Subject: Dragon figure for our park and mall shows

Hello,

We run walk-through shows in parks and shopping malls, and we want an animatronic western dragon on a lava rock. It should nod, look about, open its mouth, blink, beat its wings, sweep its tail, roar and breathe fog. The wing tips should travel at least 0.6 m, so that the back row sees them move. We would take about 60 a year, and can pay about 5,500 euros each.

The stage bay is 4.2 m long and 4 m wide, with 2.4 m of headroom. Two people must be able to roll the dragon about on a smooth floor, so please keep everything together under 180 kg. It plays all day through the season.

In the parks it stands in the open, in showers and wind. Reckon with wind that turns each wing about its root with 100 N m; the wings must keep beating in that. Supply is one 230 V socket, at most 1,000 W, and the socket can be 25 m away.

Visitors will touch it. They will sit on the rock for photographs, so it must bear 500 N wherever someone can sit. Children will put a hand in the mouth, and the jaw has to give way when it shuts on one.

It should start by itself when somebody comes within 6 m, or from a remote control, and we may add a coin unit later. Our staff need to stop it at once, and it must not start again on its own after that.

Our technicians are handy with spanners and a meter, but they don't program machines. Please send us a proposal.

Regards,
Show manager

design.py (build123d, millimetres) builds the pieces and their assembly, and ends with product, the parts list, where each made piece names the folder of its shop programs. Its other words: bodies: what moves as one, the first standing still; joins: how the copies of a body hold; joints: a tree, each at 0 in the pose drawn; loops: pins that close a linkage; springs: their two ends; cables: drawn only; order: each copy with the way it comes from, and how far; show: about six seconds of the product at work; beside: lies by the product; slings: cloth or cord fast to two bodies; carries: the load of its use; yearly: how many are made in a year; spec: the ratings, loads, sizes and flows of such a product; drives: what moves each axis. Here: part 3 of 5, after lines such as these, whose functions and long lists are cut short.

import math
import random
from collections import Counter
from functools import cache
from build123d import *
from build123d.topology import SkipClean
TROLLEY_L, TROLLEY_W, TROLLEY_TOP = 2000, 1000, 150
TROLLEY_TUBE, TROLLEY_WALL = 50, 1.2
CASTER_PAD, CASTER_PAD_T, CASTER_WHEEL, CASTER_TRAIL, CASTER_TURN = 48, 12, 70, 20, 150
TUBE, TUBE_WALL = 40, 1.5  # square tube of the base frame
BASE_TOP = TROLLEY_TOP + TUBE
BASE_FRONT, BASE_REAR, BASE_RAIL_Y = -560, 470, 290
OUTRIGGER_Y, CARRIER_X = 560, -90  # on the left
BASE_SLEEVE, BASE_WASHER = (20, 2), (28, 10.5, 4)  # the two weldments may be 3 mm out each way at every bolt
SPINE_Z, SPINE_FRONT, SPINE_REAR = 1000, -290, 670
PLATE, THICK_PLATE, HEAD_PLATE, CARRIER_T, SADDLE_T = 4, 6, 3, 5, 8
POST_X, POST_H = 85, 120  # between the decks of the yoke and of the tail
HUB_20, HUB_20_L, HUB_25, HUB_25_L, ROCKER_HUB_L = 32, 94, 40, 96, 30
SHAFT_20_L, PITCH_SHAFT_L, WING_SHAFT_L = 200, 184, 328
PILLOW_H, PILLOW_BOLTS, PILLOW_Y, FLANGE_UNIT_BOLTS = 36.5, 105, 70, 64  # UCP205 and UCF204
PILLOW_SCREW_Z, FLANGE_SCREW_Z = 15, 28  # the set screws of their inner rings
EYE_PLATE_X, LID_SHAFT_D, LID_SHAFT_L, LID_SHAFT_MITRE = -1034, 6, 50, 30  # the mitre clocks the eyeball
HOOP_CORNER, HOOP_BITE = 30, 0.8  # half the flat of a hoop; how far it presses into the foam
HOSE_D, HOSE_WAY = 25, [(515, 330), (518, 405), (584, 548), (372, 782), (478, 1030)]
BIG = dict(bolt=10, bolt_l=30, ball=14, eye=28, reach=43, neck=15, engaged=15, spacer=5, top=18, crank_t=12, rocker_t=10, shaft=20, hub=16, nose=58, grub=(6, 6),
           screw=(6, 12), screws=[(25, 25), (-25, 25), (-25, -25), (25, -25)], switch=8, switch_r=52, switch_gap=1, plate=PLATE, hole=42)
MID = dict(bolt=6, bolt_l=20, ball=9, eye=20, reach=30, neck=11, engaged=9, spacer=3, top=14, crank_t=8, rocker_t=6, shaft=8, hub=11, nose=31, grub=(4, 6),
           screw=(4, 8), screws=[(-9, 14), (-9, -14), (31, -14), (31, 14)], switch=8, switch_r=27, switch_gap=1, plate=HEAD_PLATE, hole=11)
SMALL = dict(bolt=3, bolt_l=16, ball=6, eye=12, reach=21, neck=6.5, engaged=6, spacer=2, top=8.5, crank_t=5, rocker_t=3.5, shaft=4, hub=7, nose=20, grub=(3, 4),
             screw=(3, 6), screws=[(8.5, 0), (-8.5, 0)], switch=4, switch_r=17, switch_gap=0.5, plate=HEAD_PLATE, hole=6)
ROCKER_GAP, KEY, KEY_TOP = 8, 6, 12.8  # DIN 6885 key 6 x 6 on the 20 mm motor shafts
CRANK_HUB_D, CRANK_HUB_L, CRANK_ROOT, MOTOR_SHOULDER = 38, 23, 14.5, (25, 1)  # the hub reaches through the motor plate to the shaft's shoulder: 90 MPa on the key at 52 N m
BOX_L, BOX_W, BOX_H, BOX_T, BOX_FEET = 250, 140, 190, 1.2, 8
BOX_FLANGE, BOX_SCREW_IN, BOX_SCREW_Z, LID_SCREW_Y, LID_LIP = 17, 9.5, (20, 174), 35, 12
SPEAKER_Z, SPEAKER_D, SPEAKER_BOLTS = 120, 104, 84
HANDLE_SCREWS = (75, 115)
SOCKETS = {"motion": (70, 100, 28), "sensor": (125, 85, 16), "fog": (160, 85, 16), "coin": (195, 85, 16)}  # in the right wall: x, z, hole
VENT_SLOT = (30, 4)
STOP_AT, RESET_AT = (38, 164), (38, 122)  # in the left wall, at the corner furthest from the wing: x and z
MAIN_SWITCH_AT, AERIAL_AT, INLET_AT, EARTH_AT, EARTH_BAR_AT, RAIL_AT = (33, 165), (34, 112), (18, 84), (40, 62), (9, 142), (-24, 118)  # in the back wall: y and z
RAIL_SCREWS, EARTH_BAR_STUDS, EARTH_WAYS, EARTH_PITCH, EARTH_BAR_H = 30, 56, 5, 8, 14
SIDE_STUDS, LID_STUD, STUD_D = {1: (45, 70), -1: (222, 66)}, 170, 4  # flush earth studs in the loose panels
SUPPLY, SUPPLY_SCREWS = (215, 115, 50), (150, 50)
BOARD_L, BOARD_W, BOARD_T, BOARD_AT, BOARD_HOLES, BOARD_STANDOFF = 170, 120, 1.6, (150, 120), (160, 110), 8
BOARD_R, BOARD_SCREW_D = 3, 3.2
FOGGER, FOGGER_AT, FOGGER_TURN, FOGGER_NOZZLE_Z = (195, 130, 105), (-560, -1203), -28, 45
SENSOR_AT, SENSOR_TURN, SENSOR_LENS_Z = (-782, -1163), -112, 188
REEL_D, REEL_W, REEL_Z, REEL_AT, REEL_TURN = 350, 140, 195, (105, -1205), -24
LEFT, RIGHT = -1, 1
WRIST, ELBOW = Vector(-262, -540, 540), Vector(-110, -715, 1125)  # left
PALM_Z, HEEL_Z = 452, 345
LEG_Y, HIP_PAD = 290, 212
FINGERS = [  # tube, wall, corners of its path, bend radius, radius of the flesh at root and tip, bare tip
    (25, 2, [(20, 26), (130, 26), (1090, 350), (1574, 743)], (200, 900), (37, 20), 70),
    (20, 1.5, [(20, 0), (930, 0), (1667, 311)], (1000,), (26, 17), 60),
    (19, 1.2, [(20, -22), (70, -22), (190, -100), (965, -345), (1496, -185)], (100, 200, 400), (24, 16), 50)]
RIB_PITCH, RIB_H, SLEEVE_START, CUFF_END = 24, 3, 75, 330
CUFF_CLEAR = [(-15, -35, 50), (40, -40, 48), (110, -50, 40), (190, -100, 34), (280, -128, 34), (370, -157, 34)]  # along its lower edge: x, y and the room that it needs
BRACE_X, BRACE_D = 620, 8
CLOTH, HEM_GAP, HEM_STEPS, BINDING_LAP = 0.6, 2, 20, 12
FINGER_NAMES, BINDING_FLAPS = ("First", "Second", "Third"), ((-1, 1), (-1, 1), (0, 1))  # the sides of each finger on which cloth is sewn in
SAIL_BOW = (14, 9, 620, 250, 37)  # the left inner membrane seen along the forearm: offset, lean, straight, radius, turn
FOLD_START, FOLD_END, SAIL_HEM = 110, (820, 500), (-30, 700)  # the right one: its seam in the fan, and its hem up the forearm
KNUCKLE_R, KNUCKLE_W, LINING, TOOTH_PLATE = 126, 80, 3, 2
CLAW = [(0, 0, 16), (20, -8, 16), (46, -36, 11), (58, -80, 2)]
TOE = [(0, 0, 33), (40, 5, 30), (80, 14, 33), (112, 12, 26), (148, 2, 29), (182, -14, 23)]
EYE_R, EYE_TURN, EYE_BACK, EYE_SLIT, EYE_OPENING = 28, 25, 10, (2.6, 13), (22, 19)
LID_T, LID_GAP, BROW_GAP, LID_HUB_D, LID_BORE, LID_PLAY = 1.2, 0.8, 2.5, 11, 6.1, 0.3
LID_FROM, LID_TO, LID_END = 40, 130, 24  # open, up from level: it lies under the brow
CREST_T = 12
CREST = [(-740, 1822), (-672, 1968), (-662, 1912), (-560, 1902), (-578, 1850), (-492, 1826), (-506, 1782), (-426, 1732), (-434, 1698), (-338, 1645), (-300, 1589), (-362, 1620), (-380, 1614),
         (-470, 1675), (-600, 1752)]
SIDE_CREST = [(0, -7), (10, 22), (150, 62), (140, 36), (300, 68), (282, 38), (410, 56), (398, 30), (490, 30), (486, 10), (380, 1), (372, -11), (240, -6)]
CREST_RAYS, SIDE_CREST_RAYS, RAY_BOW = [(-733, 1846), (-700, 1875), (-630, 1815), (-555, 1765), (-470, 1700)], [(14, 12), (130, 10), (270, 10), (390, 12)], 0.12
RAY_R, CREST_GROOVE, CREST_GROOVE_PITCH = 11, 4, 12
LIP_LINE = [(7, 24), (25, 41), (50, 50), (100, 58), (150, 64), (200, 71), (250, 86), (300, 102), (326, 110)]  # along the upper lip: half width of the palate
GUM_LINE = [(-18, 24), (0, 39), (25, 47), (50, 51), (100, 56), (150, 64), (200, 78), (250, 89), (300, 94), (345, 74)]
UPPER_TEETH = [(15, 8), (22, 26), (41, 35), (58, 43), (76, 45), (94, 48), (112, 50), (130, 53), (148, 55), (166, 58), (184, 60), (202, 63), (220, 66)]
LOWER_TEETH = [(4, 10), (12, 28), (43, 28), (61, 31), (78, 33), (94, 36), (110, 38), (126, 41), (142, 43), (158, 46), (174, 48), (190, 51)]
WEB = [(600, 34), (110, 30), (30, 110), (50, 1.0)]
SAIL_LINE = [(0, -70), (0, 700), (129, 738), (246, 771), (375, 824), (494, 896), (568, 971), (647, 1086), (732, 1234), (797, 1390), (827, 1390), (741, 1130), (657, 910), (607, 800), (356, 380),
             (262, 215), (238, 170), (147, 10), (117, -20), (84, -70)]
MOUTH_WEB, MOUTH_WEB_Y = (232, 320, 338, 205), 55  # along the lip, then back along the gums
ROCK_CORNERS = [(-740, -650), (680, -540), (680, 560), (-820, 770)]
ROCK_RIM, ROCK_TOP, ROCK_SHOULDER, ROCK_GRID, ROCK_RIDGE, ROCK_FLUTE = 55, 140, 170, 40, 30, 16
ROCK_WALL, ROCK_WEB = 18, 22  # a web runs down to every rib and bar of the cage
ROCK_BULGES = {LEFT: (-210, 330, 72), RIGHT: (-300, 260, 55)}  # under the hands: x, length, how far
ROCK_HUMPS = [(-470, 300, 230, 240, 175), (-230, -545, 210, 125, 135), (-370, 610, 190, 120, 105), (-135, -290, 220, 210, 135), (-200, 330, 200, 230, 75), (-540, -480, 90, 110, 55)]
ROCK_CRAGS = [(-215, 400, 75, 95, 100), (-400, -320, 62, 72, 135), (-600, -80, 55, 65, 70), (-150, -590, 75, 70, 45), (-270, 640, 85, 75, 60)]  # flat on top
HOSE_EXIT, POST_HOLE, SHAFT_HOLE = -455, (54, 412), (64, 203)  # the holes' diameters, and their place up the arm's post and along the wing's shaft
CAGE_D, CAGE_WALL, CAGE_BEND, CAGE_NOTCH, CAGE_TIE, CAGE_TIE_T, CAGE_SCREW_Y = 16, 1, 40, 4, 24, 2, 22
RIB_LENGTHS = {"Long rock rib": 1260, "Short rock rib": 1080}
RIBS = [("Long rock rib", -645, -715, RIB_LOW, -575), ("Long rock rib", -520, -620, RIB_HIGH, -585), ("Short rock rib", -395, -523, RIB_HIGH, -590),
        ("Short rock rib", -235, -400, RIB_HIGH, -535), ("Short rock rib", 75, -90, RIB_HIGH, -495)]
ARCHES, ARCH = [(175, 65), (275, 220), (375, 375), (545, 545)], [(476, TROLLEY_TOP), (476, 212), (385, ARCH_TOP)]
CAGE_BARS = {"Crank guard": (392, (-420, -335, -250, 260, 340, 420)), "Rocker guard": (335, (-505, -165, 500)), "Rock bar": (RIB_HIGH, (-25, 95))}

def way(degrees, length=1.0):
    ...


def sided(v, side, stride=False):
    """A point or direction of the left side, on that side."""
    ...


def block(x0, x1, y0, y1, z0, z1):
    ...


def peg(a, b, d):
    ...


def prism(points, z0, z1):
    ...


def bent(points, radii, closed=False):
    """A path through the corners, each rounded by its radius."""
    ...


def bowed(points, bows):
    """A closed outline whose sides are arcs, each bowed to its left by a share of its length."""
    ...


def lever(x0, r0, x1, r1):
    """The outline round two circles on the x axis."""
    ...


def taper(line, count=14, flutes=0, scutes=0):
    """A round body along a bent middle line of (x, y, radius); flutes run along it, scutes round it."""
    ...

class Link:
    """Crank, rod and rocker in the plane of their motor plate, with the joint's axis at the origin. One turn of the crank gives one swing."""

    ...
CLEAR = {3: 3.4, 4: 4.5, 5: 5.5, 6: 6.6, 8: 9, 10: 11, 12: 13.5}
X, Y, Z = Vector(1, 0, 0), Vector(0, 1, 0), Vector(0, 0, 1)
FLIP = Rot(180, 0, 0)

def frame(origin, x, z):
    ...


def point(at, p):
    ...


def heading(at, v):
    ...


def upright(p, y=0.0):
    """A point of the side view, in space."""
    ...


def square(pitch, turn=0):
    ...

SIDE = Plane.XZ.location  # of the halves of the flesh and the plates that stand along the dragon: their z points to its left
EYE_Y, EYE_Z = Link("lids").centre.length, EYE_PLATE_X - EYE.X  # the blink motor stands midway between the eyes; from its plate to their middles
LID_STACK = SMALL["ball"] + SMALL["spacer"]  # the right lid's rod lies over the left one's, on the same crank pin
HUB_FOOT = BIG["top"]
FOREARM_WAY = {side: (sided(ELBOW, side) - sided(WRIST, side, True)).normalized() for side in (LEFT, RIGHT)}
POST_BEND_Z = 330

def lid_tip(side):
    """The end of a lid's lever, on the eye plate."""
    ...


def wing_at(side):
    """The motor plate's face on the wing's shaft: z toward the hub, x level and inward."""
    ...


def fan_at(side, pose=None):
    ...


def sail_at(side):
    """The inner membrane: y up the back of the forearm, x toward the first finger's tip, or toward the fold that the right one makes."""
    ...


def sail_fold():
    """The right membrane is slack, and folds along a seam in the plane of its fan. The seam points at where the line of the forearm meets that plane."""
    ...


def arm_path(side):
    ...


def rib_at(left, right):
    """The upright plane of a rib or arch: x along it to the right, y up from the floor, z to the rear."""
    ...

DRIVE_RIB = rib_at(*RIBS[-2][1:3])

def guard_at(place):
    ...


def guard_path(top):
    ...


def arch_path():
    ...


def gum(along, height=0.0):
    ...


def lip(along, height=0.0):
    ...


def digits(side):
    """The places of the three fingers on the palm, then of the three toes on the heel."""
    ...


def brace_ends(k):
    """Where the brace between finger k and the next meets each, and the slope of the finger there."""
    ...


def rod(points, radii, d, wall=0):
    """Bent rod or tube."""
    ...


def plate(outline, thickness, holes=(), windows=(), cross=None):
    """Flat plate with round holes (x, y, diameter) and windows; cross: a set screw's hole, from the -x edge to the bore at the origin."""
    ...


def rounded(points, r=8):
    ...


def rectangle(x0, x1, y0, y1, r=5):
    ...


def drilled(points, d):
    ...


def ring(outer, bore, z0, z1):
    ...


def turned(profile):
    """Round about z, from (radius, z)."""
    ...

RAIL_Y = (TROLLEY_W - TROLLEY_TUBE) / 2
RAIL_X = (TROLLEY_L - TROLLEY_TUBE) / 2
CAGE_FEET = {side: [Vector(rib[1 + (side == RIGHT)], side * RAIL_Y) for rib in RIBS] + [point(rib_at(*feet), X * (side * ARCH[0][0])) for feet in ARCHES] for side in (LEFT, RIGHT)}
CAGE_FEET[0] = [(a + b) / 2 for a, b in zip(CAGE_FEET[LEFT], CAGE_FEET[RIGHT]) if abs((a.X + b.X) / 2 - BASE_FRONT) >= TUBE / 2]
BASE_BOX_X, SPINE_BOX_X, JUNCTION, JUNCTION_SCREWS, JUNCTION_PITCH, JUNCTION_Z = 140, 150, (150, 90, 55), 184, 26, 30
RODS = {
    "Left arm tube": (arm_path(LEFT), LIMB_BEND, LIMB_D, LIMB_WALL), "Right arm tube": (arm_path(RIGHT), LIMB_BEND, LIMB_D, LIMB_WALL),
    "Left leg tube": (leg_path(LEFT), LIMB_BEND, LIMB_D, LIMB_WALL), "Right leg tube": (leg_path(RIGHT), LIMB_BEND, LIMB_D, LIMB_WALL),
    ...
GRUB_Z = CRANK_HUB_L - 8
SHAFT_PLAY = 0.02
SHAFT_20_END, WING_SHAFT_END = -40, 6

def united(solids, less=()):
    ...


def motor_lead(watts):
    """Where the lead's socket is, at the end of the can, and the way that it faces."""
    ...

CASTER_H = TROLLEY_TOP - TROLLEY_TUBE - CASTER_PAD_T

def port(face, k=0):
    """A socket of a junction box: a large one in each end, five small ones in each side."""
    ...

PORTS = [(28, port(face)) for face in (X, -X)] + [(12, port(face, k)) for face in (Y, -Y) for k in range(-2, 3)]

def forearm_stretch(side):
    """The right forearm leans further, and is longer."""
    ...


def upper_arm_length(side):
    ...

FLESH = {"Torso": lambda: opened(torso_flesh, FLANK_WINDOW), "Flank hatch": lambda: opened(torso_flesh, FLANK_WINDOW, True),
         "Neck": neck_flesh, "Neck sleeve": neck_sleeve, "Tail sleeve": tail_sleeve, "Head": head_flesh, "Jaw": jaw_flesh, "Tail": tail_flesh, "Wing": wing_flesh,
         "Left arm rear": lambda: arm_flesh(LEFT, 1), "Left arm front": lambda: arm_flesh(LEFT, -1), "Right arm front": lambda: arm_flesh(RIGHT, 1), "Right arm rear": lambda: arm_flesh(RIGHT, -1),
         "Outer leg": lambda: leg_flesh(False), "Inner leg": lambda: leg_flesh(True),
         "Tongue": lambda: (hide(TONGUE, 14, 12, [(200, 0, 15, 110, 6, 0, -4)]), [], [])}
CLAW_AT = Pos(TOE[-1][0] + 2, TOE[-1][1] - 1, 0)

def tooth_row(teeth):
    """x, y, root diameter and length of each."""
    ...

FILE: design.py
@cache
def make_eyelid(side):
    """A slice of a shell round the eye, with a hub and a lever behind it; z is its shaft. The hub runs between the eye plate and the eyeball."""
    inner, outer, foot = EYE_R + LID_GAP, EYE_R + LID_GAP + LID_T, LID_PLAY - EYE_Z
    start, tip, top = LID_FROM if side == LEFT else 180 - LID_TO, lid_tip(side) + X * (side * EYE_Y), SMALL["top"] + LID_STACK * (side == RIGHT) - EYE_Z
    with BuildPart() as part:
        with BuildSketch(Plane((0, 0, 0), x_dir=way(start), z_dir=way(start - 90))):
            Circle(outer)
            Circle(inner, mode=Mode.SUBTRACT)
            with Locations((LID_SHAFT_D / 2 + 1, LID_END)):
                Rectangle(outer, 2 * outer, align=(Align.MIN, Align.MAX), mode=Mode.INTERSECT)
        revolve(axis=Axis.Z, revolution_arc=LID_TO - LID_FROM)
        add(peg(Z * foot, Z * -EYE_R, LID_HUB_D))
        with BuildSketch(Plane.XY.offset(top)):
            add(lever(0, LID_HUB_D / 2 - 1, tip.length, 4), rotation=math.degrees(math.atan2(tip.Y, tip.X)))
            with Locations(tip):
                Circle(CLEAR[SMALL["bolt"]] / 2, mode=Mode.SUBTRACT)
        extrude(amount=-SMALL["rocker_t"])
        Cylinder(LID_BORE / 2, 2 * EYE_Z, mode=Mode.SUBTRACT)
    return part.part


@cache
def make_fog_nozzle():
    """The hose is stretched over its barb and glued into the head with it; the step inside holds back condensate."""
    return turned([(7, 0), (HOSE_D / 2 + 0.4, 0), (HOSE_D / 2 + 0.4, 26), (10, 26), (10, 40), (10.8, 40), (9.6, 48), (8, 48), (8, 26), (10.5, 22), (10.5, 3), (7, 3)])


# ================================================================ flat foam and cloth
def crest_outline():
    return bowed(CREST, [0.1, -0.1, 0.06, -0.18, 0.06, -0.18, 0.06, -0.18, 0.1, 0.06, 0, 0, 0, 0, 0])


def side_crest_outline():
    return bowed(SIDE_CREST, [0, 0.1, -0.18, 0.1, -0.18, 0.1, -0.18, 0.1, 0, 0, 0, 0, 0])


def crest(outline, roots, tips):
    """A web with a ray to each tip, and grooves that follow it on both faces."""
    rays, grooves = [], []
    for root, tip in zip(map(Vector, roots), map(Vector, tips)):
        along, bow = tip - root, Z.cross(tip - root) * RAY_BOW
        rays.append(taper([(*tuple(root + along * t + bow * (4 * t * (1 - t)))[:2], RAY_R * r) for t, r in ((0, 0.9), (0.3, 1), (0.65, 0.85), (1, 0.65), (1.1, 0.2))], 10))
        for k in (1, 2):
            middle = root + along / 2 + bow - bow.normalized() * (RAY_R + k * CREST_GROOVE_PITCH)
            grooves += [peg(middle - along * 0.2 + Z * z, middle + along * 0.25 + Z * z, CREST_GROOVE) for z in (-CREST_T / 2 - 0.5, CREST_T / 2 + 0.5)]
    with BuildPart() as part:
        with BuildSketch():
            add(outline)
        extrude(amount=CREST_T / 2, both=True)
        add(grooves, mode=Mode.SUBTRACT)
        add(rays, clean=False)
    return part.part


@cache
def make_crest():
    return crest(crest_outline(), CREST_RAYS, CREST[1::2])


@cache
def make_side_crest():
    return crest(side_crest_outline(), SIDE_CREST_RAYS, SIDE_CREST[2::2])


def lining(line, notch, teeth):
    """It ends round the opening of the throat."""
    end = line[-1][0]
    half = [*line, (end, notch[1]), (notch[0], notch[1])]
    return plate(rounded([(x, -y) for x, y in half] + half[::-1], 4), LINING, [tooth[:3] for tooth in tooth_row(teeth)])


@cache
def make_palate():
    return lining(LIP_LINE, (222, 24), UPPER_TEETH)


@cache
def make_gums():
    return lining(GUM_LINE, (300, 34), LOWER_TEETH)


def finger_hem(k, face, start=CUFF_END - 40):
    """A hem in the seam of a finger's flesh, on its upper side (face = 1) or its lower."""
    d, _, path, radii, _, _ = FINGERS[k]
    wire = bent(path, list(radii))
    steps = [(start + (wire.length - 55 - start) * j / HEM_STEPS) / wire.length for j in range(HEM_STEPS + 1)]
    return [wire.position_at(t) + Z.cross(wire.tangent_at(t)) * (face * (d / 2 + HEM_GAP)) for t in steps]


@cache
def make_binding(k):
    """Tape that is laid round a finger's tube and stitched shut; the panels are sewn in between its flaps. It is notched at the braces."""
    points, radii, d, _ = RODS[FINGER_NAMES[k] + " finger tube"]
    path, (low, high), hem = bent(points, radii), BINDING_FLAPS[k], d / 2 + HEM_GAP
    start = path.position_at(CUFF_END / path.length)
    ahead = [p for p in points if p.X > start.X]
    notches = [block(BRACE_X - BRACE_D, BRACE_X + BRACE_D, a - 3, b + 3, -d, d) for (a, _), (b, _) in map(brace_ends, (0, 1))]
    with BuildPart() as part:
        with BuildSketch(Plane(start, x_dir=Z.cross(ahead[0] - start), z_dir=ahead[0] - start)):
            Circle(d / 2 + CLOTH)
            add(Pos((low + high) * (hem + BINDING_LAP) / 2, 0) * Face.make_rect((high - low) * (hem + BINDING_LAP), 3 * CLOTH))
            with GridLocations(2 * hem + BINDING_LAP, 0, 2, 1):
                Rectangle(BINDING_LAP + HEM_GAP, CLOTH, mode=Mode.SUBTRACT)
            Circle(d / 2, mode=Mode.SUBTRACT)
        sweep(path=bent([start, *ahead], radii[1 - len(ahead):]))
        add(notches, mode=Mode.SUBTRACT)
    return part.part


@cache
def make_fan_panel(k):
    """The cloth between finger k and the next."""
    return plate(bowed(finger_hem(k, -1) + finger_hem(k + 1, 1)[::-1], [0] * HEM_STEPS + [-0.03] + [0] * (HEM_STEPS + 1)), CLOTH)


@cache
def make_web(side):
    return plate(bowed([(WEB[0][0] * forearm_stretch(side), WEB[0][1]), *WEB[1:-1], (WEB[-1][0], upper_arm_length(side) - 22)], [0, 0, 0, 0.02]), CLOTH)


@cache
def make_mouth_web():
    """It closes the corner of the mouth, and folds inward as the jaw shuts."""
    a, b, c, d = MOUTH_WEB
    return plate(bowed([gum(d, -0.5), gum(c, -0.5), lip(b, 0.5), lip(a, 0.5)], [0, 0, 0, 0.16]), CLOTH)


def sail_bow():
    """The corners of the left inner membrane's section, as x and z."""
    offset, lean, leg, radius, turn = SAIL_BOW
    knee = way(lean, leg + radius * math.tan(math.radians(turn / 2)))
    return [Vector(p.X, 0, offset - p.Y) for p in (way(lean, -10), knee, knee + way(lean - turn, 260))]


@cache
def make_left_sail():
    """The membrane from the forearm to the first finger. It is taut when the wing is spread, and folds as it rises."""
    bow = sail_bow()
    with BuildPart() as part:
        with BuildSketch(Plane(bow[0] + Y * 700, x_dir=Y, z_dir=bow[1] - bow[0])):
            Rectangle(1800, CLOTH)
        sweep(path=Pos(0, 700, 0) * bent(bow, SAIL_BOW[3]))
        with BuildSketch():
            Polygon(*SAIL_LINE, align=None)
        extrude(amount=200, both=True, mode=Mode.INTERSECT)
    return part.part


@cache
def make_right_sail():
    """From the forearm to the fold. With the panel beyond, it is wide enough for the wing at its lowest."""
    local = sail_at(RIGHT).inverse() * fan_at(RIGHT)
    low, high = (tuple(point(local, p + Z * (CLOTH / 2)))[:2] for p in sail_fold())
    return plate(bowed([(0, SAIL_HEM[0]), low, high, (0, SAIL_HEM[1])], [0] * 4), CLOTH)


@cache
def make_right_sail_panel():
    """From the fold to the first finger, in whose seam it lies."""
    low, high = (p + Y * CLOTH for p in sail_fold())
    return plate(bowed([*finger_hem(0, 1, FOLD_START), high, low], [0] * (HEM_STEPS + 3)), CLOTH)


# ================================================================ the rock: coated foam in four slabs that close round the posts; its lava is faceted
def ramp(v):
    v = min(max(v, 0), 1)
    return v * (2 - v)


def rock_plan(u, v, inset=0.0):
    """A point of the rock's plan, and how far it is from the edge."""
    (a, b, c, d), size = map(Vector, ROCK_CORNERS), 1420
    p = (a * (1 - u) + b * u) * (1 - v) + (d * (1 - u) + c * u) * v
    bulge = sum(side * far * (v if side == RIGHT else 1 - v) ** 3 * math.exp(-((p.X - x) / length) ** 2) for side, (x, length, far) in ROCK_BULGES.items())
    p += Vector(inset * (1 - 2 * u), inset * (1 - 2 * v) + bulge)
    return p, inset + size * min(u, 1 - u, v, 1 - v)


def rock_ceiling(p):
    """It stays under the palms, heels, fingers and claws, and under the wings at their lowest."""
    top = HEEL_Z - 2 if p.X > 330 else 900
    for side in (LEFT, RIGHT):
        if math.dist(tuple(sided(WRIST, side, True))[:2], (p.X, p.Y)) < 170:
            top = min(top, PALM_Z - 2)
    for q, r in DIGIT_POINTS:
        top = min(top, q.Z - r + 2.5 * max(math.hypot(q.X - p.X, q.Y - p.Y) - max(r - 4, 24), 0))
    return top - TROLLEY_TOP


DIGIT_POINTS = [(point(at * shift, (x, y, 0)), r) for side in (LEFT, RIGHT) for at in digits(side) for shift, line in ((Location(), TOE), (CLAW_AT, CLAW)) for x, y, r in line[1:]]
DIGIT_POINTS += [(point(fan_at(side, 0), (x, y, 0)), r) for side in (LEFT, RIGHT) for x, y, r in CUFF_CLEAR]


def rock_height(p, edge):
    humps = sum(h * math.exp(-((p.X - x) / a) ** 2 - ((p.Y - y) / b) ** 2) for x, y, a, b, h in ROCK_HUMPS)
    humps += sum(h * math.exp(-(((p.X - x) / a) ** 2 + ((p.Y - y) / b) ** 2) ** 2) for x, y, a, b, h in ROCK_CRAGS)
    return ROCK_RIM * ramp(edge / 16) + (ROCK_TOP - ROCK_RIM) * ramp(edge / ROCK_SHOULDER) + humps * ramp(edge / 50)


def facets(grid):
    """A solid that stands on z = 0, its top made of flat facets."""
    faces, n = [], len(grid) - 1
    for i in range(n):
        for j in range(n):
            a, b, c, d = grid[i][j], grid[i + 1][j], grid[i + 1][j + 1], grid[i][j + 1]
            falls = (i, j) in ((0, 0), (n - 1, n - 1)) or (i, j) not in ((0, n - 1), (n - 1, 0)) and a.Z + c.Z > b.Z + d.Z
            faces += [(a, b, c), (a, c, d)] if falls else [(a, b, d), (b, c, d)]
    rim = [row[0] for row in grid] + grid[-1][1:] + [row[-1] for row in grid[-2::-1]] + grid[0][-2:0:-1]
    return Solid(Shell([Face(Wire.make_polygon(f)) for f in (*faces, rim[::-1])]))


def rock_steps(n):
    return [0, 0.011, *(0.04 + 0.92 * k / (n - 4) for k in range(n - 3)), 0.989, 1]


def rock_web(at, path):
    """The foam that stands on a member of the cage, which lies in the plane at."""
    lift = CAGE_D / 2 - HOOP_BITE
    ups = [Z.cross((b - a).normalized()) for a, b in zip(path, path[1:])]
    foot = [p + (a + b) * (lift / (1 + a.dot(b))) for p, a, b in zip(path, ups[:1] + ups, ups + ups[-1:])]
    outline = Wire([*bent(foot, CAGE_BEND + lift).edges(), *Wire.make_polygon([foot[-1], (foot[-1].X, 700), (foot[0].X, 700), foot[0]], close=False).edges()])
    return Pos(0, 0, -TROLLEY_TOP) * at * Pos(0, 0, -ROCK_WEB / 2) * Solid.extrude(Face(outline), Z * ROCK_WEB)


def rock_webs():
    crown = arch_path()[2:-2]
    webs = [rock_web(rib_at(left, right), [Vector(start, top), Vector(start + RIB_LENGTHS[name], top)]) for name, left, right, top, start in RIBS]
    return webs + [rock_web(rib_at(*feet), crown) for feet in ARCHES] + [rock_web(guard_at(place), guard_path(top)) for top, places in CAGE_BARS.values() for place in places]

@cache
def rock_faces():
    """The rock's outside, where ropes of lava run down from the humps to a fluted rim, and the room under it."""
    luck, steps, outer, inner = random.Random(ROCK_GRID), rock_steps(ROCK_GRID), [], []
    for i, u in enumerate(steps):
        outer.append([])
        inner.append([])
        for j, v in enumerate(steps):
            p, edge = rock_plan(u, v)
            flow = math.atan2(p.Y + 60 * math.sin(p.X / 130), p.X + 120 + 70 * math.sin(p.Y / 110))
            ridge = abs(math.sin(12 * flow + p.length / 140)) * ramp(p.length / 300)
            flute = ROCK_FLUTE * math.sin(1.2 * min(i, j, key=lambda k: abs(k - ROCK_GRID / 2))) ** 2 * (1 < i < ROCK_GRID - 1 or 1 < j < ROCK_GRID - 1)
            p = p + Vector(luck.uniform(-7, 7), luck.uniform(-7, 7)) if edge > 20 else rock_plan(u, v, flute)[0]
            height = min(rock_height(p, edge) + (ROCK_RIDGE * ridge + luck.uniform(0, 7)) * ramp(edge / 16), rock_ceiling(p)) if edge > 1 else 0
            outer[-1].append(Vector(p.X, p.Y, height))
            slope = math.hypot(*((rock_height(p + step, edge) - rock_height(p - step, edge)) / 60 for step in (X * 30, Y * 30)))
            q = p if edge > 20 else rock_plan(u, v, flute + ROCK_WALL - 3)[0]
            inner[-1].append(Vector(q.X, q.Y, height - ROCK_WALL * math.hypot(1, slope) if edge > 1 else -2))
    with SkipClean(), BuildPart() as room:
        add(facets(inner), clean=False)
        add(rock_webs(), mode=Mode.SUBTRACT, clean=False)
    return facets(outer), room.solid()


def rock_holes(side):
    """Where the arm's post and the wing's shaft come through, in plan."""
    post = arm_path(side)[3] + FOREARM_WAY[side] * ((POST_HOLE[1] - POST_BEND_Z) / FOREARM_WAY[side].Z)
    return [Vector(p.X, p.Y) for p in (post, point(wing_at(side), Z * SHAFT_HOLE[1]))]


def rock_seam(side):
    """From the middle outward: along the rib ahead of the drives, then through both holes."""
    post, shaft_hole = rock_holes(side)
    return [point(DRIVE_RIB, X * (side * 400)), *(post + Y * (side * y * POST_HOLE[0] * 0.4) for y in (-1, 1)), shaft_hole, Vector(shaft_hole.X, side * 900)]


@cache
def rock_slab(name):
    rear, (outside, room) = ARCHES[2][0], rock_faces()
    if name == "Rock rear":
        slots = [block(rear - 10, HOSE_WAY[0][0] + 18, side * LEG_Y - 22, side * LEG_Y + 22, -10, 500) for side in (LEFT, RIGHT)]
        return outside & block(rear, 900, -900, 900, -5, 600), [room, *slots], []
    sides = {"Rock left": [LEFT], "Rock right": [RIGHT], "Rock front": [LEFT, RIGHT]}[name]
    rooms = [room, *(peg(p + Z * 100, p + Z * 500, d) for side in sides for p, (d, _) in zip(rock_holes(side), (POST_HOLE, SHAFT_HOLE)))]
    if name == "Rock front":
        plan = [(-900, -900), *rock_seam(LEFT)[::-1], *rock_seam(RIGHT), (-900, 900)]
        rooms.append(block(HOSE_EXIT - 28, HOSE_EXIT + 28, -800, -540, -10, 50))
    else:
        plan = [DRIVE_RIB.position, *rock_seam(sides[0]), (rear, sides[0] * 900), (rear, 0)]
    return outside & prism(plan, -5, 600), rooms, []


FLESH.update({name: lambda name=name: rock_slab(name) for name in ("Rock front", "Rock rear", "Rock left", "Rock right")})


# ================================================================ the control box: x from its front to its back, z from its underside
HALF_T = BOX_T / 2
INNER_W, SIDE_H = BOX_W - 4 * BOX_T - 0.4, BOX_H - 5 * BOX_T
SIDE_Z, WALL_TOP = 2 * BOX_T + SIDE_H / 2, BOX_H - BOX_T - HALF_T
SCREW_Y, CLINCH_HOLE, STANDOFF_HOLE = INNER_W / 2 - BOX_SCREW_IN, 5.4, 4.2
BOARD_SCREWS = [Vector(x * BOARD_HOLES[0] / 2, y * BOARD_HOLES[1] / 2) for x in (-1, 0, 1) for y in (-1, 1)]
SUPPLY_HOLES = [Vector(x * SUPPLY_SCREWS[0] / 2, y * SUPPLY_SCREWS[1] / 2) for x in (-1, 1) for y in (-1, 1)]
LID_SCREWS = [Vector(x, side * LID_SCREW_Y) for x in (BOX_SCREW_IN, BOX_L - BOX_SCREW_IN) for side in (LEFT, RIGHT)]
WALL_SCREWS = [(side * SCREW_Y, z) for side in (LEFT, RIGHT) for z in BOX_SCREW_Z]
EARTH_BAR_HOLES = [(EARTH_BAR_AT[0], EARTH_BAR_AT[1] + z * EARTH_BAR_STUDS / 2) for z in (-1, 1)]
RAIL_HOLES = [(RAIL_AT[0] + y * RAIL_SCREWS / 2, RAIL_AT[1]) for y in (-1, 1)]


def side_panel(up, cuts, vents):
    """up: 1 if its y is the box's z, -1 if it is turned over."""
    ends = (BOX_T + HALF_T, BOX_L - BOX_T - HALF_T)
    cuts = [*cuts, (*SIDE_STUDS[up], STUD_D), *((x, z, ("slot", *VENT_SLOT)) for x in (55, 95, 135) for z in vents)]
    return ([(ends[0], BOX_FLANGE), (ends[0], HALF_T), (ends[1], HALF_T), (ends[1], BOX_FLANGE)], SIDE_H,
            [*(((x, up * (z - SIDE_Z), HALF_T), size) for x, z, size in cuts), *(((x, up * (z - SIDE_Z), BOX_SCREW_IN), CLINCH_HOLE) for x in ends for z in BOX_SCREW_Z)])


# every folded sheet: corners of its middle line as x and z, width along y, and cut-outs as (point, diameter or shape)
FOLDED = {
    "Box body": ([(BOX_FLANGE, WALL_TOP), (HALF_T, WALL_TOP), (HALF_T, HALF_T), (BOX_L - HALF_T, HALF_T), (BOX_L - HALF_T, WALL_TOP), (BOX_L - BOX_FLANGE, WALL_TOP)], INNER_W, [
        ((HALF_T, 0, SPEAKER_Z), SPEAKER_D), *(((HALF_T, p.X, SPEAKER_Z + p.Y), CLEAR[4]) for p in square(SPEAKER_BOLTS)),
        *(((x, y, z), 5) for x in (HALF_T, BOX_L - HALF_T) for y, z in WALL_SCREWS), *(((p.X, p.Y, WALL_TOP), CLINCH_HOLE) for p in LID_SCREWS),
        *(((BOX_L / 2 + p.X, p.Y, HALF_T), CLEAR[4]) for p in SUPPLY_HOLES), *(((BOX_L - HALF_T, *p), CLEAR[4]) for p in RAIL_HOLES), *(((BOX_L - HALF_T, *p), STUD_D) for p in (EARTH_AT, *EARTH_BAR_HOLES)),
        *(((BOX_L - HALF_T, *p), size) for p, size in ((INLET_AT, 16.3), (AERIAL_AT, 8.3), (MAIN_SWITCH_AT, ("window", 19.2, 12.9))))]),
    "Box board side": side_panel(1, [*((BOARD_AT[0] + p.X, BOARD_AT[1] + p.Y, STANDOFF_HOLE) for p in BOARD_SCREWS), (*STOP_AT, 16.3), (*RESET_AT, 16.3)], (20, 30, 40)),
    "Box socket side": side_panel(-1, [(x, z, d + 0.3) for x, z, d in SOCKETS.values()], (136, 146, 156, 166)),
    "Box lid": ([(HALF_T - BOX_W / 2, -LID_LIP), (HALF_T - BOX_W / 2, -HALF_T), (BOX_W / 2 - HALF_T, -HALF_T), (BOX_W / 2 - HALF_T, -LID_LIP)], BOX_L, [
        *(((p.Y, BOX_L / 2 - p.X, -HALF_T), 5) for p in LID_SCREWS), *(((0, BOX_L / 2 - x, -HALF_T), CLEAR[4]) for x in HANDLE_SCREWS), ((0, BOX_L / 2 - LID_STUD, -HALF_T), STUD_D)]),
}


def cut_out(size):
    if not isinstance(size, tuple):
        return Face(Wire.make_circle(size / 2))
    kind, length, width = size
    return lever((width - length) / 2, width / 2, (length - width) / 2, width / 2) if kind == "slot" else Face.make_rect(length, width)


@cache
def make_folded(name):
    corners, width, cuts = FOLDED[name]
    points = [upright(p) for p in corners]
    with BuildPart() as part:
        with BuildSketch(Plane(points[0], x_dir=Y, z_dir=points[1] - points[0])):
            Rectangle(width, BOX_T)
        sweep(path=bent(points, BOX_T + HALF_T))
        for p, size in cuts:
            level = any(abs(a.Z - p[2]) + abs(b.Z - p[2]) < 0.01 for a, b in zip(points, points[1:]))
            normal = Z if level else X
            add(Solid.extrude(frame(Vector(p) - normal * BOX_T, X if level else Y, normal) * cut_out(size), normal * 2 * BOX_T), mode=Mode.SUBTRACT)
    return part.part


@cache
def make_board():
    return plate(rectangle(-BOARD_L / 2, BOARD_L / 2, -BOARD_W / 2, BOARD_W / 2, BOARD_R), BOARD_T, drilled(BOARD_SCREWS, BOARD_SCREW_D))


@cache
def make_speaker():
    """Its rim lies on the wall, at z = 0."""
    cone = turned([(0, -55), (33, -55), (33, -34), (24, -32), (50, -3), (50, 0), (63, 0), (63, 3), (55, 3), (53, 7), (49, 7), (47, 2), (17, -18), (15, -11), (8, -7), (0, -6)])
    return united([cone, *(peg(p, p + Z * 3, 15) for p in square(SPEAKER_BOLTS))], [peg(p - Z, p + Z * 4, CLEAR[4]) for p in square(SPEAKER_BOLTS)])


@cache
def make_handle():
    a, b = HANDLE_SCREWS
    return united([block(a - 28, b + 10, -11, 11, 0, 1.5), block(a - 26, a - 12, -7, 7, 0, 14), Solid.make_torus(13, 2.5, Plane((a - 23, 0, 20), z_dir=(0.85, 0, 0.5)))],
                  [peg((x, 0, -1), (x, 0, 3), CLEAR[4]) for x in HANDLE_SCREWS])


@cache
def make_power_supply():
    length, width, high = SUPPLY
    return united([block(-length / 2, length / 2, -width / 2, width / 2, 0, high)],
                  [block(length / 2 - 18, length, -width / 2 + 4, width / 2 - 4, 24, high + 1), peg((-40, 0, high - 2), (-40, 0, high + 1), 58), *(peg(p - Z, p + Z * 7, 4) for p in SUPPLY_HOLES)])


@cache
def make_din_rail():
    """EN 60715 top hat 35 x 7.5, along x."""
    return united([block(-24, 24, -13.5, 13.5, 0, 7.5), block(-24, 24, -17.5, 17.5, 6.5, 7.5)],
                  [block(-25, 25, -12.5, 12.5, 1, 8), *(peg((x * RAIL_SCREWS / 2, 0, -1), (x * RAIL_SCREWS / 2, 0, 2), CLEAR[4]) for x in (-1, 1))])


@cache
def make_din_module():
    """One pitch wide; its claws grip the rail's lips."""
    return united([block(-8.9, 8.9, -41, 41, 3, 50), block(-8.9, 8.9, -22, 22, 50, 70)], [block(-9, 9, -17.5, 17.5, 6.5, 7.5), block(-9, 9, -16, 16, 2, 7)])


@cache
def make_socket(d):
    """A circular socket, threaded on both sides of its collar."""
    return turned([(0, -12), (d / 2, -12), (d / 2, 0), (d / 2 + 2.5, 0), (d / 2 + 2.5, 2), (d / 2, 2), (d / 2, 10), (d / 2 - 2, 10), (d / 2 - 2, 3), (0, 3)])


PLUG_L = 38


@cache
def make_plug(d):
    return turned([(0, 10), (d / 2, 10), (d / 2, 3), (d / 2 + 2, 3), (d / 2 + 2, 15), (d / 2 - 0.5, 15), (d / 2 - 0.5, 30), (0.3 * d, PLUG_L), (0, PLUG_L)])


@cache
def make_socket_cap(d):
    r = d / 2
    return turned([(0, 10), (r, 10), (r, 3), (r + 2, 3), (r + 2, 12), (r + 1, 13), (0, 13)])


@cache
def make_stop_button():
    return turned([(0, -36), (7, -36), (7, -14), (8, -14), (8, 0), (11, 0), (11, 4), (6, 4), (6, 12), (15, 12), (15, 17), (10, 21), (0, 22)])


@cache
def make_reset_button():
    return turned([(0, -22), (7, -22), (7, -14), (8, -14), (8, 0), (10, 0), (10, 3), (6.5, 3), (6.5, 5), (0, 5.5)])


@cache
def make_aerial():
    return turned([(0, -9), (4, -9), (4, 0), (7, 0), (7, 4), (5, 6), (4, 50), (2.5, 52), (0, 52)])


def earth_way(k):
    return Vector((k - (EARTH_WAYS - 1) / 2) * EARTH_PITCH, 0, EARTH_BAR_H)


@cache
def make_earth_bar():
    """Along x; each way takes one wire."""
    stud, end = EARTH_BAR_STUDS / 2, EARTH_WAYS * EARTH_PITCH / 2
    return united([block(-stud - 6, stud + 6, -5, 5, 0, 1.5), block(-end, end, -5, 5, 0, EARTH_BAR_H)],
                  [*(peg((x, 0, -1), (x, 0, 2), CLEAR[4]) for x in (-stud, stud)), *(peg(earth_way(k) - Z, earth_way(k) + Z, 4) for k in range(EARTH_WAYS))])


@cache
def make_gland():
    return turned([(4.5, -8), (8, -8), (8, 0), (10.5, 0), (10.5, 3.5), (7.6, 3.5), (7.6, 5.5), (10.6, 5.5), (10.6, 19), (7.6, 25), (4.5, 25)])


@cache
def make_main_switch():
    return united([block(-9.5, 9.5, -6.35, 6.35, -11, 0), block(-10.5, 10.5, -7.5, 7.5, 0, 2), Solid.extrude(Pos(0, 5, 0) * SIDE * Face(Wire.make_polygon([(-7.8, 2), (8, 2), (8.3, 5.1), (-8.3, 3)])), -Y * 10), block(-3.9, 3.9, -2.4, 2.4, -17, -11)])


@cache
def make_clinch_nut():
    return turned([(2, -0.9), (CLINCH_HOLE / 2, -0.9), (CLINCH_HOLE / 2, 0), (3.95, 0), (3.95, 2), (2, 2)])


@cache
def make_standoff():
    return ring(STANDOFF_HOLE, 3, 0, BOARD_STANDOFF)


@cache
def make_earth_stud():
    return united([peg((0, 0, 0), (0, 0, 12), STUD_D)])


RING_T, RING_END = 1, Vector(17, 0, 2.4)


@cache
def make_ring_terminal():
    return united([ring(8, 4.3, 0, RING_T), block(3, 9, -1.5, 1.5, 0, RING_T), peg((7, 0, RING_END.Z), RING_END, 4.4)])


@cache
def make_hose_clip():
    """Drawn up, it bites into the hose."""
    r = HOSE_D / 2 - 0.3
    return united([ring(2 * r + 1.4, 2 * r, 0, 9), peg((-9, r + 3.6, 4.5), (11, r + 3.6, 4.5), 7)])


@cache
def make_box_foot():
    return turned([(0, -BOX_FEET), (8.4, -BOX_FEET), (10, 0), (0, 0)])


# ================================================================ bought units that stand on the floor
@cache
def make_fog_machine():
    """x from its nozzle back; its hanging bracket is folded forward. The jet draws in air through the ports behind the hose's spigot."""
    (length, width, high), pivot, outlet = FOGGER, Pos(85, 0, 66) * Rot(0, 38, 0), Vector(0, 0, FOGGER_NOZZLE_Z)
    w = width / 2
    case = Solid.extrude(frame((0, 0, 0), Y, X) * rounded([(-w, 5), (w, 5), (w, high), (-w, high)], [2, 2, 9, 9]), X * length)
    bracket = pivot * united([block(-84, 0, -w - 2, w + 2, -12, 12), peg(Y * (-w - 2), Y * (w + 2), 24)], [block(-82, 20, -w, w, -20, 20)])
    loop = rod([(length, 8 - w, high - 14), (length + 30, 8 - w, high - 14), (length + 30, w - 8, high - 14), (length, w - 8, high - 14)], 18, 5)
    feet = [peg((x, y, 0), (x, y, 6), 16) for x in (14, length - 14) for y in (14 - w, w - 14)]
    screws = [peg((x, -w - 1.5, 17), (x, w + 1.5, 17), 7) for x in (22, length - 22)]
    vents = [block(52 + 7 * k, 55.5 + 7 * k, y - 12, y + 12, high - 6, high + 1) for k in range(8) for y in (12 - w, w - 12)]
    ports = [peg(outlet - X * 4 - across * 30, outlet - X * 4 + across * 30, 6) for across in (Y, Z)]
    nozzle = [peg(outlet - X * 8, outlet + X, 44), peg(outlet - X * 30, outlet, 20)]
    return united([united([case, *nozzle], [*vents, *ports]), bracket, loop, *feet, *screws, pivot * peg(Y * (-w - 12), Y * (w + 12), 18)])


@cache
def make_fog_cap():
    return turned([(0, 0), (23, 0), (23, 15), (20, 18), (0, 18)])


@cache
def make_sensor_post():
    body = turned([(0, 0), (45, 0), (45, 8), (40, 12), (22, 15), (15, 30), (10, 36), (10, 156), (29, 164), (31, 212), (40, 212), (40, 217), (3, 242), (0, 242)])
    return united([body], [peg((24, 0, SENSOR_LENS_Z), (40, 0, SENSOR_LENS_Z), 26)])


@cache
def make_sensor_lens():
    return turned([(0, 0), (12.9, 0), (12.9, 7), (10, 11), (5, 13.5), (0, 14)])


REEL_SOCKETS, REEL_OUTLETS, REEL_BREAKER, REEL_HANDLE, REEL_LAMP = [(-50, 22), (0, -62)], [(-50, -23), (48, -6)], (24, 62), (150, 0), (-36, 62)  # on its face
REEL_RINGS, REEL_SCREWS = (100, 114, 128), 120


@cache
def make_reel_drum():
    """Its sockets, lamp and screws are in the face at z = 0."""
    r, rings = REEL_D / 2, [p for ring_r in REEL_RINGS for p in ((ring_r - 5, 0), (ring_r, -2.5), (ring_r + 5, 0))]
    drum = turned([(10, -6), (17, -6), (19, 0), *rings, (r - 8, 0), (r - 3, -5), (r, -3), (r, 3), (95, 3), (95, REEL_W - 3), (r, REEL_W - 3), (r, REEL_W + 3), (r - 8, REEL_W), (10, REEL_W)])
    lamp = Vector(-REEL_LAMP[0], REEL_LAMP[1])
    return united([drum, peg(lamp, lamp - Z * 6, 13), *(peg(p, p - Z * 3, 9) for p in square(REEL_SCREWS, -7))])


@cache
def make_reel_breaker():
    return united([block(-19, 19, -18, 18, 0, 5), block(-13, -3, -8, 4, 5, 13), peg((9, 6, 5), (9, 6, 8), 8)])


@cache
def make_reel_handle():
    return turned([(0, 0), (5, 0), (5, 6), (7, 8), (8, 30), (6, 34), (0, 34)])


@cache
def make_reel_outlet():
    return united([block(-22, 22, -22, 22, 0, 5)], [Pos(way(a, 9)) * block(-1, 1, -3.5, 3.5, 1, 6) for a in (90, 210, 330)])


@cache
def make_reel_cable():
    turns, pitch = 12, (REEL_W - 8) / 12
    with BuildPart() as part:
        with BuildSketch(Plane.XZ):
            add(bowed([(95, 4), *((142, 4 + pitch * k) for k in range(turns + 1)), (95, REEL_W - 4)], [0, *[-0.35] * turns, 0, 0]))
        revolve(axis=Axis.Z)
    return part.part


@cache
def make_reel_stand():
    """x along the axle."""
    back, top = REEL_W + 28, REEL_Z + 245
    legs = [rod([(-15, y * 98, 8), (back, y * 98, 8), (back, y * 22, REEL_Z + 20), (back, y * 22, top), (back - 70, y * 22, top)], [30, 60, 22], 16) for y in (-1, 1)]
    return united([*legs, block(back - 4, back + 4, -26, 26, REEL_Z - 20, REEL_Z + 20), peg((-14, 0, REEL_Z), (back, 0, REEL_Z), 20), peg((back - 62, -24, top), (back - 62, 24, top), 12)])


@cache
def make_reel_socket():
    return united([block(-22, 22, -22, 22, 0, 5), peg((0, 0, 5), (0, 0, 22), 32), peg((0, 0, 22), (0, 0, PLUG_L), 14)])


# ================================================================ where every copy stands, what holds it, and the order of assembly
PLACES, BODIES, JOINS, GROUPS, JOINTS, LOOPS, DRIVES, LEADS = {}, {"frame": []}, [], [], [], [], [], {}


def listed(v):
    return [round(c, 4) for c in Vector(v)]


class Bench:
    """A run of steps: the whole dragon, or a group that is built aside."""

    def __init__(self, name=None, body="frame"):
        self.name, self.body, self.steps = name, body, []

    def step(self, copies, *moves):
        way_in = {"path": [listed(m) for m in moves]} if len(moves) > 1 else {"from": listed(moves[0].normalized()), "travel": round(moves[0].length)} if moves else {}
        self.steps.append({"put": copies, **way_in})

    def copy(self, name, at, body=None):
        PLACES.setdefault(name, []).append(at)
        BODIES.setdefault(body or self.body, []).append(f"{name}-{len(PLACES[name])}")
        return BODIES[body or self.body][-1]

    def put(self, name, at, *moves, body=None, **joins):
        """One copy, or a list of them. moves: its way out from its place. joins: kind = the copies that it is joined to."""
        copies = [self.copy(name, a, body) for a in (at if isinstance(at, list) else [at])]
        self.step(copies, *moves)
        for c in copies:
            join(c, **joins)
        return copies if isinstance(at, list) else copies[0]

    def add(self, group, *moves):
        GROUPS.append({"group": group.name, "steps": group.steps})
        self.step(["@" + group.name], *moves)

    def screw(self, standard, d, length, seats, body=None, then=()):
        """seats: the places of the heads, all facing one way. then: its way on, once it is out of its hole."""
        kind = {"ISO4762": "Cap screw M", "ISO7380": "Button screw M", "ISO4017": "Bolt M", "ISO4026": "Set screw M", "TAPPING": "Tapping screw "}[standard]
        SCREWS[f"{kind}{d}x{length}"] = (standard, d, length)
        self.put(f"{kind}{d}x{length}", seats, heading(seats[0], Z) * (length + 2), *then, body=body)

    def bolt(self, standard, d, length, grip, seats, body=None, then=()):
        self.screw(standard, d, length, seats, body, then)
        self.put(f"Nylon nut M{d}", [at * Pos(0, 0, -grip) * FLIP for at in seats], heading(seats[0], -Z) * (length - grip + 1), *then, body=body)


SCREWS = {}  # a screw that has no nylon nut is set in thread-locking compound, but for those of the control box


def join(copy, **joins):
    JOINS.extend([copy, other, kind] for kind, others in joins.items() for other in ([others] if isinstance(others, str) else others))


def hinge(name, on, moves, at, **more):
    JOINTS.append({"name": name, "type": "hinge", "on": on, "moves": moves, "at": listed(at.position), "axis": listed(heading(at, Z)), **more})


def fit_crush_tubes(bench, size, places, square_tube):
    bench.put(f"Crush tube {size}", places, heading(places[0], Z) * (size + 5), weld=square_tube)


def along_x(start):
    """A tube along x or y, with its holes upright."""
    return frame(start, Y, X)


def along_y(start):
    return frame(start, -X, Y)


# motor's watts, crank, rated torque at the crank (N m), turns a minute
RATINGS = {"pitch": (100, "Crank 35", 42, 10), "yaw": (60, "Crank 40", 25, 10), "tail": (60, "Crank 35", 25, 10),
           "wing": (100, "Crank 40", 52, 8), "jaw": (30, "Jaw crank", 4, 30), "lids": (5, "Lid crank", 0.4, 60)}
LINK_LOSS = 0.94  # where the rod stands worst, the joint gets this share of rocker over crank


def fit_motor(bench, joint, kind, at, on, side=LEFT, then=(), aside=()):
    """Gear motor, home switch and crank on their plate. then: the motor's way on, once it is out; aside: that of its screws and crank."""
    link, (watts, crank, torque, rpm) = Link(kind, side), RATINGS[kind]
    size, out, body = link.size, heading(at, Z), joint + " crank"
    case_at, low = at * Pos(link.centre - Z * link.plate) * Rot(0, 0, link.motor), size["top"] - size["crank_t"]
    shaft_at, face = at * Pos(link.centre) * Rot(0, 0, link.crank_angle), low - size["switch_gap"]
    motor = [bench.copy(f"Motor {watts} W{' wing' * (kind == 'wing')}", case_at, on), bench.copy(f"Motor {watts} W{' wing' * (kind == 'wing')} shaft", shaft_at * Pos(0, 0, -link.plate), body)]
    bench.step(motor, out * -(size["top"] + size["plate"] + 5), *then)
    bench.screw("ISO7380", size["screw"][0], size["screw"][1] + 2 * (link.plate - size["plate"]), [at * Pos(p) for p in link.screws], on, aside)
    bench.put(f"Home switch M{size['switch']}", at * Pos(link.switch + Z * face), out * -(low + link.plate + 3), body=on)
    bench.put(f"Switch nut M{size['switch']}", at * Pos(link.switch), out * 10, body=on)
    if size is BIG:
        weldment, foot = Bench(body, body), MOTOR_SHOULDER[1] - link.plate
        weldment.put(crank, shaft_at * Pos(0, 0, low), heading(shaft_at, X) * 20, weld=weldment.put("Crank hub", shaft_at * Pos(0, 0, foot)))
        bench.add(weldment, out * (CRANK_HUB_L + 2))
        tip, high = KEY_TOP - 0.3, foot + GRUB_Z
    else:
        bench.put(crank, shaft_at * Pos(0, 0, low), out * 20, *aside, body=body)
        tip, high = 0.375 * size["shaft"], low + size["crank_t"] / 2
    bench.screw("ISO4026", *size["grub"], [shaft_at * frame((-tip - size["grub"][1], 0, high), Y, -X)], body)
    hinge(joint + " motor", on, body, shaft_at)
    end, lead = motor_lead(watts)
    LEADS[joint] = (on, point(case_at, end + lead * 4), heading(case_at, lead), point(at, link.switch + Z * (face - 34)), -out)
    rated = round(torque * LINK_LOSS * link.rocker / link.crank, 1)
    DRIVES.append({"joint": joint, "by": motor, "rated": rated, "peak": 2 * rated, "speed": round(link.swing * rpm / 15), "brake": False})


def rod_with_ends(body, link, ends):
    """ends: the place of each rod end, and the body that its ball is screwed to."""
    bench, size = Bench(body, body), link.size
    d, start = size["bolt"], size["reach"] - size["engaged"]
    at = ends[0][0] * frame((start, 0, 0), Y, -X)
    if size is MID:
        bench.step([bench.copy("Jaw strut", at), bench.copy("Jaw strut rod", at)])
    else:
        STUDS[f"Rod M{d}x{link.rod - 2 * start}"] = (d, link.rod - 2 * start)
        bench.put(f"Rod M{d}x{link.rod - 2 * start}", at)
    for end, carrier in ends:
        bench.put(f"Lock nut M{d}", end * frame((size["reach"], 0, 0), Z, X), heading(end, -X) * 30)
        bench.step([bench.copy(f"Rod end M{d}", end), bench.copy(f"Rod end M{d} ball", end, carrier)], heading(end, -X) * 25)
    return bench


def close_loop(rod_body, ends):
    (pin, crank), (tip, rocker) = ends
    hinge(rod_body, crank, rod_body, pin)
    LOOPS.append({"between": [rod_body, rocker], "at": listed(tip.position), "axis": listed(heading(tip, Z))})


def fit_rod(bench, joint, kind, at, on, moves, side=LEFT):
    """The rod from the crank to the rocker."""
    link = Link(kind, side)
    size, out = link.size, heading(at, Z)
    d, high = size["bolt"], size["top"] + size["spacer"] + size["ball"] / 2
    ends = [(at * Pos(link.pin + Z * high) * Rot(0, 0, link.rod_angle), joint + " crank"), (at * Pos(link.tip + Z * high) * Rot(0, 0, link.rod_angle + 180), moves)]
    for end, carrier in ends:
        bench.put(f"Spacer M{d}", end * Pos(0, 0, size["top"] - high), out * 10, body=carrier)
    bench.add(rod_with_ends(joint + " rod", link, ends), out * 20)
    for end, carrier in ends:
        bench.screw("ISO4762", d, size["bolt_l"], [end * Pos(0, 0, size["ball"] / 2)], carrier)
    hinge(joint, on, moves, at, range=link.range)
    close_loop(joint + " rod", ends)


STUDS = {}


def lock(bench, at, shaft_d, z, d, length, body):
    """A set screw along x that bears on a shaft."""
    bench.screw("ISO4026", d, length, [at * frame((shaft_d / 2 + length, 0, z), Y, X)], body)


def fit_pillow_blocks(bench, places, on, moves, ways):
    for at, out in zip(places, ways):
        bench.step([bench.copy("Pillow block", at, on), bench.copy("Pillow block insert", at * Rot(0, 0, 140), moves)], out)
        lock(bench, at * Rot(0, 0, 140), 25 - SHAFT_PLAY, PILLOW_SCREW_Z, 6, 6, moves)


def bolt_pillow_block(bench, at, thickness, then=()):
    bench.bolt("ISO4017", 10, 35 if thickness <= CARRIER_T else 40, 15 + thickness, [at * frame((x * PILLOW_BOLTS / 2, 15 - PILLOW_H, 0), X, Y) for x in (-1, 1)], "frame", then)


def fit_swing(bench, joint, at, on, moves, top, weldment):
    """Two flange units on a pair of decks, the hub's weldment between them, and the shaft through all."""
    inserts = []
    for seat, thickness in ((at * Pos(0, 0, -Link(joint).plate) * FLIP, Link(joint).plate), (at * Pos(0, 0, POST_H + top), top)):
        unit = [bench.copy("Flange unit", seat, on), bench.copy("Flange unit insert", seat * Rot(0, 0, 90), moves)]
        bench.step(unit, heading(seat, Z) * 30)
        if inserts:
            bench.bolt("ISO7380", 10, 30, thickness + 12, [seat * Pos(p + Z * 12) for p in square(FLANGE_UNIT_BOLTS)], on)
        else:  # the driver reaches the lower unit's screws through the holes for the upper one's
            bench.bolt("ISO7380", 10, 35, thickness + 12, [seat * Pos(p - Z * thickness) * FLIP for p in square(FLANGE_UNIT_BOLTS)], on)
        inserts.append(seat)
    bench.add(weldment, heading(at, -X) * 90, heading(at, -Y) * 400)
    bench.put("Swing shaft", at * Pos(0, 0, SHAFT_20_END), Z * (SHAFT_20_L + 10), body=moves)
    for seat in inserts:
        lock(bench, seat * Rot(0, 0, 90), 20 - SHAFT_PLAY, FLANGE_SCREW_Z, 6, 6, moves)
    bench.put("Spring pin 6x32", at * frame((0, -HUB_20 / 2, HUB_FOOT + HUB_20_L / 2), X, Y), heading(at, -Y) * 40, body=moves, press=weldment.hub)
    fit_motor(bench, joint, joint, at, on)
    fit_rod(bench, joint, joint, at, on, moves)


def swing_weldment(name, joint, at, beam, root, toward, up, hoops):
    bench = Bench(name + " frame", name)
    bench.hub = bench.put("Swing hub", at * Pos(0, 0, HUB_FOOT))
    bench.put(joint.capitalize() + " rocker", at * Pos(0, 0, ROCKER_GAP) * Rot(0, 0, Link(joint).angle), -Z * 20, weld=bench.hub)
    bench.beam = bench.put(beam, frame(upright(root), upright(up), upright(toward)), upright(toward) * 30, weld=bench.hub)
    bench.hoops = [bench.put(f"{name.capitalize()} hoop {'ABC'[k]}", frame(upright(root + toward * room[0]), Y, upright(toward) * math.copysign(1, toward.X)), upright(toward) * 560, weld=bench.beam)
                   for k, room in enumerate(hoops)]
    return bench


def fit_halves(bench, name, body, glue, travel=330):
    right = bench.put(f"{name} right", SIDE, Y * travel, body=body, glue=glue)
    return [bench.put(f"{name} left", SIDE, -Y * travel, body=body, glue=[*glue, right]), right]


def trolley_and_base(bench):
    z = TROLLEY_TOP - TROLLEY_TUBE / 2
    middle = bench.put("Trolley middle", frame((TROLLEY_TUBE - TROLLEY_L / 2, 0, z), -Y, X))
    ends = [bench.put("Trolley end", frame((s * RAIL_X, -RAIL_Y, z), X * s, Y), X * (s * 60), weld=middle) for s in (-1, 1)]
    rails = [bench.put(f"{NAMES[s].capitalize()} trolley rail", frame((-RAIL_X, s * RAIL_Y, z), Y * s, X), Y * (s * 80), weld=ends) for s in (LEFT, RIGHT)]
    for side, long_tube in zip((LEFT, RIGHT, 0), (*rails, middle)):
        bolts = [Vector(x, side * RAIL_Y) for x in (BASE_FRONT, BASE_REAR) if side] + CAGE_FEET[side]
        fit_crush_tubes(bench, TROLLEY_TUBE, [Pos(p + Z * (TROLLEY_TOP - TROLLEY_TUBE)) for p in bolts], long_tube)
    corners = [(Pos(x * RAIL_X, y * RAIL_Y, CASTER_H), [end, rail]) for x, end in zip((-1, 1), ends) for y, rail in zip((LEFT, RIGHT), rails)]
    for at, tubes in corners:
        bench.put("Caster pad", at, -Z * 30, weld=tubes)
    for at, _ in corners:
        at = at * Rot(0, 0, CASTER_TURN)
        bench.step([bench.copy("Caster", at), bench.copy("Caster wheel", at * frame((CASTER_TRAIL, 0, CASTER_WHEEL / 2 - CASTER_H), X, Y))], -Z * 30)

    base, z = Bench("base frame"), BASE_TOP - TUBE / 2
    front = base.put("Base cross tube", along_y((BASE_FRONT, -TROLLEY_W / 2, z)))
    sides = {side: base.put("Base rail", along_x((BASE_FRONT + TUBE / 2, side * BASE_RAIL_Y, z)), X * 50, weld=front) for side in (LEFT, RIGHT)}
    rear = base.put("Base cross tube", along_y((BASE_REAR, -TROLLEY_W / 2, z)), X * 50, weld=sides.values())
    for x, cross in ((BASE_FRONT, front), (BASE_REAR, rear)):
        base.put("Base sleeve", [Pos(x, side * RAIL_Y, TROLLEY_TOP) for side in (LEFT, RIGHT)], Z * (TUBE + 5), weld=cross)
    for side in (LEFT, RIGHT):
        foot, at = arm_path(side)[-1], wing_at(side)
        arm, wing = (base.put("Left outrigger" if side == LEFT else "Right outrigger", frame((x, side * (BASE_RAIL_Y + TUBE / 2), z), X, Y * side), Y * (side * 50), weld=sides[side])
                     for x in (foot.X, sided((CARRIER_X, 0, 0), side, True).X))
        base.put("Foot plate", Pos(foot.X, foot.Y, BASE_TOP), Z * 30, weld=arm)
        base.put("Foot plate", Pos(BASE_REAR, side * LEG_Y, BASE_TOP), Z * 30, weld=[rear, sides[side]])
        plate_copy = base.put("Wing plate", at * (Pos(0, 0, -THICK_PLATE) if side == LEFT else FLIP), Z * 50, weld=[wing, sides[side]])
        base.put("Wing carrier", at * frame((-PILLOW_H - CARRIER_T * (side == RIGHT), 0, 0), Z, X * side), Z * 50, weld=[wing, plate_copy])
    bench.add(base, Z * 100)
    seats = [Pos(x, side * RAIL_Y, BASE_TOP) for x in (BASE_FRONT, BASE_REAR) for side in (LEFT, RIGHT)]
    bench.put("Large washer M10", seats, Z * 10)
    bench.bolt("ISO4017", 10, 110, BASE_WASHER[2] + TUBE + TROLLEY_TUBE, [at * Pos(0, 0, BASE_WASHER[2]) for at in seats])
    fit_junction(bench, BASE_BOX, Z * 30)
    return rails


BASE_BOX, SPINE_BOX = Pos(BASE_BOX_X, BASE_RAIL_Y, BASE_TOP), Pos(SPINE_BOX_X, 0, SPINE_Z + TUBE / 2)
NAMES = {LEFT: "left", RIGHT: "right"}
# the sockets of each drive's motor and home switch
LEAD_PORTS = {joint: [box * port(*spot) for spot in spots] for joint, box, *spots in (
    ("left wing", BASE_BOX, (-Y, 1), (-Y, 2)), ("right wing", BASE_BOX, (-Y, -1), (-Y, -2)), ("pitch", SPINE_BOX, (-Y, 0), (-Y, -2)), ("yaw", SPINE_BOX, (-Y, -1), (Y, -2)),
    ("tail", SPINE_BOX, (-Y, 1), (-Y, 2)), ("jaw", SPINE_BOX, (Y, -1), (Y, 0)), ("blink", SPINE_BOX, (Y, 1), (Y, 2)))}
LOOM_PORTS = [BASE_BOX * port(-X), BASE_BOX * port(X), SPINE_BOX * port(X)]


def fit_junction(bench, at, *moves):
    """Each socket takes a plug, or a cap if it is spare."""
    bench.put("Junction box", at, *moves)
    bench.screw("TAPPING", 4.2, 13, [at * Pos(x * JUNCTION_SCREWS / 2, 0, 3) for x in (-1, 1)])
    used = [seat.position for seat in sum(LEAD_PORTS.values(), LOOM_PORTS)]
    for d, seat in PORTS:
        bench.put(f"Plug {d}" if (at * seat).position in used else f"Socket cap {d}", at * seat, heading(seat, Z) * 12, *([heading(seat, Z) * 70 + Y * 400] if d == 28 else []))
